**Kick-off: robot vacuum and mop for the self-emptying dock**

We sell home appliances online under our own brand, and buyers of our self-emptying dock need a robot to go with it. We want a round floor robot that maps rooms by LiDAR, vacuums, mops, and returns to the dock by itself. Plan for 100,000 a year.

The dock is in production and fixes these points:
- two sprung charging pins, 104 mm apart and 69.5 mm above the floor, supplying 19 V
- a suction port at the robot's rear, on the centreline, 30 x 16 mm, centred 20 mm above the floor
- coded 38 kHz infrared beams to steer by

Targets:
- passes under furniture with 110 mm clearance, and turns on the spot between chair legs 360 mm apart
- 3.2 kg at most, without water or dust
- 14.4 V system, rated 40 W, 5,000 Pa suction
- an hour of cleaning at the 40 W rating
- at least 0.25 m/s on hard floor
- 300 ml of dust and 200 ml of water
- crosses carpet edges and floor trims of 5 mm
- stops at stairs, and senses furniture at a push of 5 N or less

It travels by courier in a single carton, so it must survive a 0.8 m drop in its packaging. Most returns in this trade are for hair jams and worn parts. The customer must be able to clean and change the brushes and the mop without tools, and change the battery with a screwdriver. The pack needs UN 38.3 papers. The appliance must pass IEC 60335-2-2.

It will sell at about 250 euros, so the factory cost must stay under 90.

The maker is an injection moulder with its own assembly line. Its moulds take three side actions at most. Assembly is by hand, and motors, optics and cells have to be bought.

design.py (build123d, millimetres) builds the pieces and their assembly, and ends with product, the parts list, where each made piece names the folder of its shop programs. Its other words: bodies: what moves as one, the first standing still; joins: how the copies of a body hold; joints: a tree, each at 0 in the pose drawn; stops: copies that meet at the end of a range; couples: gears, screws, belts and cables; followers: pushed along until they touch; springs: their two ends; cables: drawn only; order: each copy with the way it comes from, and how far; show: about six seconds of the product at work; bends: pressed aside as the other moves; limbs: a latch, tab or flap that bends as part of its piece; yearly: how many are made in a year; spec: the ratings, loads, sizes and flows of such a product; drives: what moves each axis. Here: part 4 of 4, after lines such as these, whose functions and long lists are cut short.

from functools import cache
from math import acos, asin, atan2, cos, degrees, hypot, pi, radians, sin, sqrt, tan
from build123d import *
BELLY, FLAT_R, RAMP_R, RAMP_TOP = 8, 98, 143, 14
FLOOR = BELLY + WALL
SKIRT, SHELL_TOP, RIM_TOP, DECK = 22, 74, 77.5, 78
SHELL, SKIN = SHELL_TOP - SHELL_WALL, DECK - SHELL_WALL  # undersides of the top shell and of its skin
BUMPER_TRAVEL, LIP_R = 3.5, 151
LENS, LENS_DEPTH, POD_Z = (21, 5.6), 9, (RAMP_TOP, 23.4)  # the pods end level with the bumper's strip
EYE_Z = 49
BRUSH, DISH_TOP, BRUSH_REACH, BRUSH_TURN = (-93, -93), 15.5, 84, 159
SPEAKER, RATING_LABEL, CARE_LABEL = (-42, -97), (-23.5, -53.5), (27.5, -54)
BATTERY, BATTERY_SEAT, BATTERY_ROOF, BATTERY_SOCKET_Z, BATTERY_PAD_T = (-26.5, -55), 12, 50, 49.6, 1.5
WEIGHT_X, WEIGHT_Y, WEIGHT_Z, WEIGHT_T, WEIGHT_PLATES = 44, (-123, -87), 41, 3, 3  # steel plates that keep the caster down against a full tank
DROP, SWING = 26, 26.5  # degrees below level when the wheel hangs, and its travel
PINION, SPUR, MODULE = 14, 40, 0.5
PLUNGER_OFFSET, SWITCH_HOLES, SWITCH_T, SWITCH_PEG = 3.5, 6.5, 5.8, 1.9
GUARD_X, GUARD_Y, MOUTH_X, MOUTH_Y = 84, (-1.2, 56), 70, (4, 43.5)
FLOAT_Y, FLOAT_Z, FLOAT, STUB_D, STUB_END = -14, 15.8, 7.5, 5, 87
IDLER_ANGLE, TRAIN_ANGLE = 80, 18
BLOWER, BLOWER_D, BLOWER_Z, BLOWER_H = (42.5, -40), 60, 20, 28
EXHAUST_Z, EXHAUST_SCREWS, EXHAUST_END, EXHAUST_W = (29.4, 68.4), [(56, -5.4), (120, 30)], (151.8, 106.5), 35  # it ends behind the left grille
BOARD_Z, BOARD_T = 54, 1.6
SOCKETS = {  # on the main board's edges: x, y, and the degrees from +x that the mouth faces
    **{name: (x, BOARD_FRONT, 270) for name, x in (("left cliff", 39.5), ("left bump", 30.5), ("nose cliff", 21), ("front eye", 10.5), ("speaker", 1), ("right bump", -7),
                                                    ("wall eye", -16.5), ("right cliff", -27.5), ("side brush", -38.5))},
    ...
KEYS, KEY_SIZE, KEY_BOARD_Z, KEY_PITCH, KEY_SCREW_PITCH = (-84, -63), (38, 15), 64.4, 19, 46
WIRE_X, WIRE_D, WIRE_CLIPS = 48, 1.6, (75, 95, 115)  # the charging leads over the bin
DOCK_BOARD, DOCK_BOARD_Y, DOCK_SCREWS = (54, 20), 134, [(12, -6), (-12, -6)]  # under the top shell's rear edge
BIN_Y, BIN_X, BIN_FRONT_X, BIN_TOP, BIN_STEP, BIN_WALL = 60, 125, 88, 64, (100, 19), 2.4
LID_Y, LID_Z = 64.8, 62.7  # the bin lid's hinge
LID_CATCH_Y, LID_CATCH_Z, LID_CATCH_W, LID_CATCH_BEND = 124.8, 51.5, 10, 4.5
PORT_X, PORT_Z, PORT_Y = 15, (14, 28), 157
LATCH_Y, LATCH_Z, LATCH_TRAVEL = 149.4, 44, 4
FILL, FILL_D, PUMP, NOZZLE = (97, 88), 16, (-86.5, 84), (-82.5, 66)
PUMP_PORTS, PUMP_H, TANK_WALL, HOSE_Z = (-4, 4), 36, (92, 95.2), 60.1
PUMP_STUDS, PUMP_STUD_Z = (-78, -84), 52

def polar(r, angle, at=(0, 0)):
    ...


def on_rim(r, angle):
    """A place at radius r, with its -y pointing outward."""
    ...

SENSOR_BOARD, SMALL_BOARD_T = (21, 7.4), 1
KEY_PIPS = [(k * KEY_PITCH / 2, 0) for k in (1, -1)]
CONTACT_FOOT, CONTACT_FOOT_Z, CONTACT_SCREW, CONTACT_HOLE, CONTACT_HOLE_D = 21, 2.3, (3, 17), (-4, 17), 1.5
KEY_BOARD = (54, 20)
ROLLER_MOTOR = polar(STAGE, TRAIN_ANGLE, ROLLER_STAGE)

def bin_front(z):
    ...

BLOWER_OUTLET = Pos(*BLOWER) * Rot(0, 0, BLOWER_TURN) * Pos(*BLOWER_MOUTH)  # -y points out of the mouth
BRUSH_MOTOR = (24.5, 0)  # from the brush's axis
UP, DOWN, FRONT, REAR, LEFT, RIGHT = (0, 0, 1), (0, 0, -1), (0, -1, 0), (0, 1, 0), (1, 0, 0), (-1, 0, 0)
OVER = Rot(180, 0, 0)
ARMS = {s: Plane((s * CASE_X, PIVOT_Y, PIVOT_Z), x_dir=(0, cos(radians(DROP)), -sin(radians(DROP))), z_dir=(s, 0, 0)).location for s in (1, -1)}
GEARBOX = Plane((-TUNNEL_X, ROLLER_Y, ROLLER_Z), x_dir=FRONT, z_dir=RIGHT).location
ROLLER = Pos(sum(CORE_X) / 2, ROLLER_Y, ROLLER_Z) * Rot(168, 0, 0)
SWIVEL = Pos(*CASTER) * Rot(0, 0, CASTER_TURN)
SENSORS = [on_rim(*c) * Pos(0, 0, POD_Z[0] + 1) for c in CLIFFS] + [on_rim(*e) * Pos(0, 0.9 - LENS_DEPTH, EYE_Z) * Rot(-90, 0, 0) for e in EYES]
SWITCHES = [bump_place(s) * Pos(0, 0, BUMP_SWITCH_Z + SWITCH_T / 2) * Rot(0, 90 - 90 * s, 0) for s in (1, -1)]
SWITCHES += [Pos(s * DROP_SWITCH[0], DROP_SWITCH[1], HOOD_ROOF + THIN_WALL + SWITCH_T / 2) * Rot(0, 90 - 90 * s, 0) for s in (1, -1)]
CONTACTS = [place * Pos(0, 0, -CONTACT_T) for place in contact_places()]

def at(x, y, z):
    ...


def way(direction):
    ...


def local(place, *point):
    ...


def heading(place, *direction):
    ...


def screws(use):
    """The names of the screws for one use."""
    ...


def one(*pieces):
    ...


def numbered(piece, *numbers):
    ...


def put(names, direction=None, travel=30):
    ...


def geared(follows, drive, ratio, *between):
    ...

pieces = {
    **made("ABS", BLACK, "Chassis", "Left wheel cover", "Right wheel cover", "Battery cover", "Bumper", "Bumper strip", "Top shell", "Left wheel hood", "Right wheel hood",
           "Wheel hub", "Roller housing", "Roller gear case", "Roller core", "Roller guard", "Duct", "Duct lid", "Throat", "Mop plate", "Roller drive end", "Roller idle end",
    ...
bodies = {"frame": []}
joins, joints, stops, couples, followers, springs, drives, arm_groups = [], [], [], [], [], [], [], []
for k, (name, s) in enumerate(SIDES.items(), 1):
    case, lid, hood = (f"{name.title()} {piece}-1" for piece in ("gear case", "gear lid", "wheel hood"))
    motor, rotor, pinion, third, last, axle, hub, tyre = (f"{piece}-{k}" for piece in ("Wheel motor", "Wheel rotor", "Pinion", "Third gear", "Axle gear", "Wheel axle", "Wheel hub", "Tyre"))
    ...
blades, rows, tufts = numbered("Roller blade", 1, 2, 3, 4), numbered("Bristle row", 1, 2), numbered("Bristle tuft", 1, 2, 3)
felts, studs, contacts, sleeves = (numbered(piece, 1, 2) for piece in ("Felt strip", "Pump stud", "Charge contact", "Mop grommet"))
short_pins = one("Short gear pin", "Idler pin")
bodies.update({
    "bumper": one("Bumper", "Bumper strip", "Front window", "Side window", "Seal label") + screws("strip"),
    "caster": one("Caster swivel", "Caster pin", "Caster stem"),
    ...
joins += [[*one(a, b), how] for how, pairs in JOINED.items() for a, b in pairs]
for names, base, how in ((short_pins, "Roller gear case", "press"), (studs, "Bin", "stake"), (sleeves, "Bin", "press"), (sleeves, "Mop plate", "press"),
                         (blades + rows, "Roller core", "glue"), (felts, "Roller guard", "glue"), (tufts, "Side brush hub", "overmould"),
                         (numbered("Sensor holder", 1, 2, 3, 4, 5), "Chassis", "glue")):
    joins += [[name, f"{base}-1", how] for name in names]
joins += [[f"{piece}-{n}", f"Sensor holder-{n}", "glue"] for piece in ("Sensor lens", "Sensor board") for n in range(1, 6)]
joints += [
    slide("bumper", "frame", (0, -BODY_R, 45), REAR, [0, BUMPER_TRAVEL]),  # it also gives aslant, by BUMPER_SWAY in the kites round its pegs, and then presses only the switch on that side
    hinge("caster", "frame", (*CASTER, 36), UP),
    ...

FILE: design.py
stops += [{"joint": joint, "at": end, "between": one(a, b)} for joint, end, a, b in (
    ("bumper", 0, "Bumper strip", "Chassis"), ("bumper", BUMPER_TRAVEL, "Bumper", "Chassis"), ("roller float", 0, "Roller housing", "Duct"),
    ("roller float", FLOAT, "Roller housing", "Chassis"), ("bin latch", 0, "Bin latch", "Tank cover"), ("bin latch", LATCH_TRAVEL, "Bin latch", "Bin"))]
couples += [geared("idler", "roller", 1, "Idler-1", "Roller gear-1"), geared("roller stage", "idler", SPUR / PINION, "Compound gear-5", "Idler-1"),
            geared("roller rotor", "roller stage", SPUR / PINION, "Roller pinion-1", "Compound gear-5")]
springs += [{"copy": "Latch spring-1", "from": ["bin", at(0, LATCH_Y, PORT_Z[1] + 2.5)], "to": ["bin latch", at(0, LATCH_Y, LATCH_Z)]}]
limbs = [{"name": name, "of": "Keypad-1", "box": [[min(0, 2 * x), -KEY_SIZE[1] / 2, KEY_BOARD_Z], [max(0, 2 * x), KEY_SIZE[1] / 2, DECK + 1]],
          "at": at(KEYS[0] + x, KEYS[1] + KEY_SIZE[1] / 2, SKIN), "axis": way(LEFT), "range": [0, 4]} for name, (x, _) in zip(("start key", "home key"), KEY_PIPS)]
limbs += [{"name": "inlet flap", "of": "Inlet flap-1", "box": [[-33, -7, -1], [33, 11, 2]], "at": at(0, bin_front(36.5) + BIN_WALL + 0.5, 36.5), "axis": way(LEFT), "range": [0, 70]}]
limbs += [{"name": "lid catch", "of": "Bin lid-1", "box": [[-LID_CATCH_W, LID_CATCH_Y - 3, LID_CATCH_Z - 3], [LID_CATCH_W, LID_CATCH_Y + 1, LID_Z - 1.1]],
           "at": at(0, LID_CATCH_Y - 0.7, LID_Z - 1), "axis": way(RIGHT), "range": [0, LID_CATCH_BEND]}]
drives += [
    {"joint": "roller", "by": one("Roller motor", "Roller rotor"), "rated": 0.06, "peak": 0.14, "speed": 7200},
    {"joint": "side brush", "by": one("Brush gearmotor", "Brush shaft"), "rated": 0.03, "peak": 0.1, "speed": 960},
    {"joint": "lidar", "by": one("Lidar base", "Lidar head"), "rated": 0.004, "peak": 0.012, "speed": 1800},
    {"joint": "blower", "by": one("Blower", "Impeller"), "rated": 0.01, "peak": 0.02, "speed": 132000},
]

order = [
    *arm_groups,
    {"group": "caster", "steps": [put(one("Caster swivel")), put(one("Caster roller"), DOWN), put(one("Caster pin"), heading(SWIVEL, 0, 1, 0), 40)]},
    {"group": "roller module", "steps": [
        put(one("Roller gear case")), put(one("Roller bush"), RIGHT, 15), put(short_pins, RIGHT, 15), put(one("Roller motor", "Roller rotor"), LEFT, 15), put(screws("roller motor"), RIGHT),
        *(put([gear], RIGHT) for gear in ("Roller pinion-1", "Compound gear-5", "Idler-1", "Roller gear-1")), put(one("Roller gear lid"), RIGHT), put(screws("gear lid"), RIGHT),
        put(one("Roller housing"), LEFT, 45), put(screws("gear case"), RIGHT), put(one("Bellows"), REAR, 15)]},
    {"group": "roller", "steps": [
        put(one("Roller core")), put(one("Roller drive end"), RIGHT), put(one("Roller idle end"), LEFT), put(one("Roller pin"), LEFT), put(one("Inner ring", "Outer ring"), LEFT), put(one("Roller cap"), LEFT),
        put(blades[:2], heading(ROLLER, 0, 0, 1)), put(blades[2:], heading(ROLLER, 0, 0, -1)), put(rows[:1], heading(ROLLER, 0, -1, 0)), put(rows[1:], heading(ROLLER, 0, 1, 0))]},
    *({"group": f"sensor {n}", "steps": [put([f"Sensor lens-{n}"]), *(put([f"{piece}-{n}"], heading(place, 0, 0, 1), 12) for piece in ("Sensor holder", "Sensor board"))]}
      for n, place in enumerate(SENSORS, 1)),
    {"group": "side brush", "steps": [put(tufts), put(one("Side brush hub"), UP)]},
    {"group": "duct", "steps": [put(one("Duct")), put(one("Duct lid"), UP), put(one("Throat"), REAR), put(one("Bin gasket"), REAR)]},
    {"group": "exhaust", "steps": [put(one("Exhaust floor")), put(one("Exhaust duct"), UP), put(one("Muffler"), heading(on_rim(*EXHAUST_END), *FRONT), 10)]},
    {"group": "blower", "steps": [put(one("Blower", "Impeller")), put(one("Blower gasket"), UP, 10), put(one("Exhaust gasket"), heading(BLOWER_OUTLET, *FRONT), 10)]},
    {"group": "top", "steps": [
        put(one("Top shell")), put(one("Lidar base", "Lidar head"), DOWN, 75), put(screws("lidar"), DOWN), put(one("Key board"), DOWN), put(screws("keys"), DOWN), put(one("Turret cap"), UP),
        put(screws("turret"), UP), put(one("Keypad"), UP), put(one("Top skin"), UP), put(one("Turret ring"), UP), put(one("Top panel"), UP), put(one("Turret disc"), UP),
        put(contacts, DOWN, 15), put(screws("contacts"), DOWN), put(one("Dock board"), DOWN), put(screws("dock board"), DOWN)]},
    {"group": "bumper", "steps": [put(one("Bumper")), put(one("Front window"), REAR), put(one("Side window"), LEFT, 40)]},
    {"group": "lid", "steps": [put(one("Bin lid")), put(one("Lid seal"), DOWN)]},
    {"group": "filter lid", "steps": [put(one("Filter holder")), *(put(one(piece), UP) for piece in ("Filter mesh", "Filter foam", "Pleated filter")), put(["@lid"], UP)]},
    {"group": "cover", "steps": [put(one("Tank cover")), put(["@filter lid"], FRONT, 80)]},
    {"group": "mop", "steps": [put(one("Mop cloth")), put(one("Mop binding"), DOWN), put(one("Loop tape", "Hook tape"), UP), put(one("Mop seam"), DOWN), put(one("Mop plate"), UP)]},
    {"group": "bin", "steps": [
        put(one("Bin")), put(one("Sump cover"), DOWN, 10), put(one("Pump"), UP, 50), put(studs, FRONT, 10), {"put": one("Inlet flap"), "path": [way((0, 3, 0)), way((0, 0, 50))]}, put(one("Port flap"), REAR),
        {"put": one("Outlet seal"), "path": [way((0, 3, 0)), way((0, 0, 30))]}, put(one("Hose grommet"), UP), put(sleeves, DOWN, 15),
        put(one("Latch spring"), UP, 40), put(one("Bin latch"), UP), put(["@cover"], UP), put(one("Fill plug"), UP)]},
    put(one("Chassis")),
    put(["@caster"], DOWN), put(one("Caster stem"), UP, 45),
    *(put([f"@sensor {n}"], UP, 55) for n in range(1, 6)),
    *(put([f"Switch-{n}", f"Plunger-{n}"], UP, 50) for n in (1, 2)),
    put(one("Left leaf spring", "Right leaf spring"), UP, 40), put(screws("leaves"), UP),
    put(one("Speaker", "Spring contacts", "Battery socket"), UP, 55), put(screws("socket"), UP), put(one("Blanking cap"), DOWN),
    *(put([f"Nose weight-{n + 1}"], UP) for n in range(WEIGHT_PLATES)), put(screws("weight"), UP),
    put(one("Brush gearmotor", "Brush shaft"), UP, 60), put(screws("brush drive"), UP, 45),
    put(["@roller module"], UP, 65), put(["@left arm"], UP, 100), put(["@right arm"], UP, 100),
    put(one("Left wheel hood", "Right wheel hood"), UP, 60), put(screws("hoods"), UP, 55),
    *(put([f"Switch-{n}", f"Plunger-{n}"], UP) for n in (3, 4)),
    put(numbered("Arm spring", 1, 2), UP),
    put(one("Left wheel cover", "Right wheel cover"), DOWN, 45), put(screws("wheel covers"), DOWN),
    put(["@blower"], UP, 60), put(screws("blower"), UP, 55), put(["@exhaust"], UP, 60), put(screws("exhaust"), UP, 45),
    put(["@duct"], UP, 60), put(screws("duct"), UP), put(one("Main board"), UP), put(screws("board"), UP),
    put(["@bin"], REAR, 130),
    put(["@top"], UP, 60), put(screws("top"), DOWN, 70),  # its four leads are plugged in first, while it is held 100 above the chassis
    put(["@bumper"], FRONT, 170), put(one("Bumper strip"), DOWN, 45), put(screws("strip"), DOWN), put(one("Seal label", "Care label"), DOWN),
    put(one("Battery pad"), DOWN, 50), put(one("Battery"), DOWN, 50), put(one("Battery cover"), DOWN), put(screws("battery"), DOWN), put(one("Rating label"), DOWN),
    {"put": ["@roller"], "path": [way((4.8, 0, 0)), way((0, 0, -50))]}, put(one("Roller guard"), DOWN), put(felts, DOWN),
    put(["@side brush"], DOWN), put(["@mop"], DOWN),
]

TERMINALS = (2.54, 0, 0)  # from the middle between a switch's two terminals to one of them
PLUG_Z, BACK_SOCKET = BOARD_Z + BOARD_T + 2.4, 3.6  # the middle of a plug on the main board; height of the socket on a sensor board's back
SIGNAL, POWER, PACK, CHARGE, HOSE = (0.9, "red plastic"), (1.3, "red plastic"), (1.7, "red plastic"), (WIRE_D, "red plastic"), (2.8, "white plastic")


def rounded(corners, radius):
    """Points and directions along straight runs whose corners are rounded."""
    points = [Vector(c) for c in corners]
    ways = [(b - a).normalized() for a, b in zip(points, points[1:])]
    spots = [(points[0], ways[0])]
    for point, before, after in zip(points[1:], ways, ways[1:]):
        reach = radius * tan(radians(before.get_angle(after)) / 2)
        spots += [(point - before * reach, before), (point + after * reach, after)]
    spots.append((points[-1], ways[-1]))
    return [spot for spot, following in zip(spots, spots[1:]) if (following[0] - spot[0]).length > 0.7] + spots[-1:]


def strand(d, finish, spots, body, end):
    """One wire or hose; its last run may lie on another body."""
    owners = [body] * (len(spots) - 2) + [end or body] * 2
    return {"d": d, "finish": finish, "through": [[owner, at(*point), way(tuple(direction))] for owner, (point, direction) in zip(owners, spots)]}


def lead(kind, *corners, body="frame", end=None):
    return strand(*kind, rounded(corners, 3.2 * kind[0]), body, end)


def loom(kind, *corners, end=None, apart=None):
    """A feed and its return side by side; they may part for two terminals."""
    # Encoder, speed, thermistor and signal cores run with them and are not drawn
    d, finish = kind
    spots = rounded(corners, 3.8 * d)
    sides = [Vector(UP).cross(spots[0][1]) * d / 2]
    for (_, before), (_, after) in zip(spots, spots[1:]):
        bend = before.cross(after)
        sides.append(sides[-1].rotate(Axis((0, 0, 0), bend), before.get_angle(after)) if bend.length > 0.001 else sides[-1])
    if apart:
        sides[-3:] = [Vector(apart) * (1 if Vector(apart).dot(sides[-1]) > 0 else -1)] * 3
    return [strand(d, colour, [(point + side * k, direction) for (point, direction), side in zip(spots, sides)], "frame", end) for k, colour in ((1, finish), (-1, "black plastic"))]


def plug(socket, run, pole=0):
    """A loom's first run, straight out of its socket; a single lead leaves its pole, so far to the side."""
    *middle, facing = SOCKETS[socket]
    mouth = polar(pole, facing - 90, middle)
    return (*polar(-1, facing, mouth), PLUG_Z), (*polar(run, facing, mouth), PLUG_Z)


def onto(place, *point, run):
    """A loom's last run, along -z of the place onto a point of it."""
    return local(place, *point[:2], point[2] + run), local(place, *point)


def sensor_end(k, run):
    return onto(SENSORS[k], 0, 0, LENS_DEPTH - 0.6 + SMALL_BOARD_T + BACK_SOCKET, run=run)


def switch_end(k, run):
    return onto(SWITCHES[k] * Rot(-90, 0, 0), TERMINALS[0] - PLUNGER_OFFSET, 0, 9, run=run)


def wheel_end(side):
    return onto(ARMS[side] * Rot(0, 180, 0), 8, 0, 32, run=7.5)


def contact_end(k):
    return local(CONTACTS[k], *CONTACT_HOLE, CONTACT_FOOT_Z - WIRE_D / 2)


def roller_motor_end(side):
    return onto(GEARBOX * Pos(*ROLLER_MOTOR) * Rot(0, 0, TRAIN_ANGLE) * OVER, 0, side * 9.25, 42, run=6.6)


def pump_port(k, z):
    return PUMP[0] + PUMP_PORTS[k], PUMP[1], z


PORT_TOP, OVER_HOODS, OVER_BIN, OVER_BOARD = BELLY + BIN_WALL + PUMP_H, 67.6, 68, 66

# Supply rails, all on the main board:
#   PACK  14.4 V, from the battery through an 8 A fuse; blades 10 A, plug 8.5 A, leads 0.5 mm2. A CN3704 charges it at 0.6 A to 16.8 V from the two rear contacts,
#         by itself, from flat, and only while the pack's thermistor allows
#   VBAT  14.4 V, 6.5 A, from PACK through a MOSFET latch: the start key or the dock closes it, the controller holds it, and lets go to switch the robot off
#   +5V   2 A, stepped down from VBAT: pump, speaker amplifier, and through a load switch the scanner
#   +3V3  1 A, regulated from +5V: controller, navigation module with its radio, gyro, encoders, sensors, keys
# Loads and inputs, each on the loom of the socket with its name; all peaks together are 6 A:
#   left and right wheel   motor on a DRV8870 bridge, limited to 0.6 A, which the gears bear; Hall encoder on a timer input
#   roller, side brush     low-side MOSFETs on VBAT, 1.6 A and 0.3 A at their peak; each current is measured, and cut off there
#   blower                 VBAT, 2.5 A at most on two contacts a pole, to its own driver, with a speed input and a speed output; it is slowed to hold the pack's measured output to 40 W
#   pump                   low-side MOSFET on +5V, through the sprung pins and the bin's two studs
#   lidar                  switched +5V, a serial line to the navigation module and a speed input
#   cliffs and eyes        pulsed infrared emitter; receiver on an analogue input, read with the emitter on and off
#   dock eyes              +3V3, two 38 kHz beacon receivers that look rearward
#   bumps, drops, keys     switch inputs; a key or a dropped wheel stops all drives, and there is no other stop button
# The four leads to the top (charge, lidar, keys, dock eyes) lie in service loops of 160 or more; each has a plug of its own kind, and so has the pump's.
cables = [
    *loom(PACK, *plug("battery", 21), (-76, BATTERY[1], 45), (BATTERY[0] - 39, BATTERY[1], 45), apart=(0, 4, 0)),
    *loom(POWER, *plug("left wheel", 16), (72.5, -80, 46), *wheel_end(1), end="left arm"),
    *loom(POWER, *plug("right wheel", 17.5), *wheel_end(-1), end="right arm"),
    *loom(POWER, *plug("blower", 11), (40, -64, 62), (66, -72, 62), (66, -72, 21.5), (*polar(20, 306, BLOWER), 21.5)),
    lead(SIGNAL, *plug("roller", 32, 1), *roller_motor_end(1)[1:], end="roller float"),
    lead(SIGNAL, *plug("roller", 14, -1), *roller_motor_end(-1), end="roller float"),
    *loom(SIGNAL, *plug("side brush", 6), (-72, -122, 64), (-72, -104, 64), *onto(Pos(*BRUSH), *BRUSH_MOTOR, 58, run=6), apart=(5, 0, 0)),
    *loom(SIGNAL, *plug("pump", 5), (-17, -27, 56), (-17, 14, 56), (-50, 42, 55), *onto(Pos(sum(PUMP_STUDS) / 2, 53, PUMP_STUD_Z) * Rot(90, 0, 0), 0, 0, 0, run=11), apart=(3, 0, 0)),
    lead(CHARGE, *plug("charge", 8, -2), (-28, -18, OVER_BIN), (-28, 8, OVER_BIN), (-72, 8, OVER_BIN), (-72, 30, OVER_BIN), (-WIRE_X, 46, OVER_BIN), (-WIRE_X, 120, OVER_BIN), contact_end(1)),
    lead(CHARGE, *plug("charge", 8, 2), (-25, -18, OVER_BIN), (-25, 18, OVER_BIN), (62, 18, OVER_BIN), (62, 36, OVER_BIN), (WIRE_X, 46, OVER_BIN), (WIRE_X, 120, OVER_BIN), contact_end(0)),
    *loom(SIGNAL, *plug("lidar", 6), (22, -71, 62), (10, -80, 62), (10, -102, 62), (10, -117, OVER_BOARD), (-34, -117, OVER_BOARD), (-34, -104, OVER_BOARD), (-6, -104, OVER_BOARD), (-6, -95.4, OVER_BOARD)),
    *loom(SIGNAL, *plug("dock eyes", 5), (16, -25, 57), (16, -12, 57), (16, -2, OVER_BOARD), (16, 28, OVER_BOARD), (-19, 28, OVER_BOARD), (-19, 38, OVER_BOARD), (0, 38, OVER_BOARD), (0, 50, OVER_HOODS),
          (0, 114, OVER_HOODS), (0, 118, 69), (0, DOCK_BOARD_Y - DOCK_BOARD[1] / 2 + 1, 69)),
    *loom(SIGNAL, *plug("keys", 7), (-45, -33, OVER_BOARD), (-45, -90, OVER_BOARD), (-53, -90, OVER_BOARD), (-53, -34, OVER_HOODS), (KEYS[0], -34, OVER_HOODS),
          (KEYS[0], KEYS[1] + KEY_BOARD[1] / 2 - 1, KEY_BOARD_Z + BOARD_T + 2)),
    *loom(SIGNAL, *plug("speaker", 5), (-14, -133, 51), (-14, -126, 38.5), (-14, -105, 38.5), (*SPEAKER, 38.5), (*SPEAKER, 19.4)),
    *loom(SIGNAL, *plug("nose cliff", 8), (19, -137, 44), (17, -146, 42), (8, -149, 33), *sensor_end(0, 6.4)),
    *loom(SIGNAL, *plug("front eye", 8), (12.5, -136, EYE_Z), (12.5, -128, EYE_Z), *sensor_end(3, 7.5)),
    *loom(SIGNAL, *plug("left cliff", 5), (62, -128, PLUG_Z), (84, -104, OVER_HOODS), (121, -44, OVER_HOODS), (137, -44, OVER_HOODS), (137, -44, 44), *sensor_end(1, 7)),
    *loom(SIGNAL, *plug("right cliff", 8), (-62, -129, PLUG_Z), (-119, -78, OVER_HOODS), (-121, -44, OVER_HOODS), (-137, -44, OVER_HOODS), (-137, -44, 44), *sensor_end(2, 7)),
    *loom(SIGNAL, *plug("wall eye", 10), (-62, -128, 54), (-92, -92, EYE_Z), *sensor_end(4, 8)),
    *loom(SIGNAL, *plug("left bump", 7), (58, -131, 50), (65.4, -119, 42), *switch_end(0, 4.2), apart=heading(SWITCHES[0], *TERMINALS)),
    *loom(SIGNAL, *plug("right bump", 6), (-58, -131, 48), (-65.4, -119, 42), *switch_end(1, 4.2), apart=heading(SWITCHES[1], *TERMINALS)),
    *loom(SIGNAL, *plug("left drop", 10), (72, -68, PLUG_Z), (72, -34, PLUG_Z), *switch_end(2, 6.6), apart=TERMINALS),
    *loom(SIGNAL, *plug("right drop", 6), *switch_end(3, 6.6), apart=TERMINALS),
    *(lead(SIGNAL, (x, bin_front(PUMP_STUD_Z) + BIN_WALL + 0.8, PUMP_STUD_Z), (x, 71, PUMP_STUD_Z), (x - 3, 71, 24), (x - 3, PUMP[1] - sqrt(7.5**2 - (x - 3 - PUMP[0]) ** 2), 24), body="bin") for x in PUMP_STUDS),
    lead(HOSE, pump_port(0, PORT_TOP), pump_port(0, HOSE_Z), (pump_port(0, 0)[0], 104, HOSE_Z), (pump_port(0, 0)[0], 104, 13), body="bin"),
    lead(HOSE, pump_port(1, PORT_TOP), pump_port(1, 57), (*NOZZLE, 57), (*NOZZLE, 17), body="bin"),
]

product = {
    "name": "LiDAR robot vacuum and mop",
    "yearly": 100000,
    "pieces": pieces,
    "bodies": bodies,
    "joins": joins,
    "joints": joints,
    "stops": stops,
    "couples": couples,
    "followers": followers,
    "springs": springs,
    "drives": drives,
    "bends": [["Left leaf spring-1", "Bumper-1"], ["Right leaf spring-1", "Bumper-1"], ["Bellows-1", "Roller housing-1"]],
    "limbs": limbs,
    "cables": cables,
    "order": order,
    "show": [
        {"move": {"left arm": SWING, "right arm": SWING, "roller float": FLOAT, "lidar": 360}, "seconds": 1},
        {"move": {"left wheel": 720, "right wheel": 720, "roller": -2160, "side brush": 1080, "lidar": 1800, "blower": 7200, "caster": 75, "caster roller": 1440}, "seconds": 2.5, "steady": True},
        {"move": {"bumper": BUMPER_TRAVEL, "roller": -2520, "side brush": 1260, "lidar": 2000, "blower": 8400}, "seconds": 0.4, "steady": True},
        {"move": {"bumper": 0, "left wheel": 360, "right wheel": 1080, "roller": -3600, "side brush": 1800, "lidar": 2880, "blower": 12000, "caster": 165, "caster roller": 2160}, "seconds": 1.4, "steady": True},
        {"move": {"left arm": 0, "right arm": 0, "roller float": 0}, "seconds": 0.7},
    ],
    "spec": {"size": [320, 320, None], "grams": 2800, "volts": 14.4, "watts": 40,
             "flows": [{"of": "air", "bar": 0.05, "in": at(0, MOUTH_Y[1] - 2, FLOOR), "out": at(*local(on_rim(*EXHAUST_END), 0, 2, sum(EXHAUST_Z) / 2)), "open": {"inlet flap": 70}, "bore": 6}]},
}
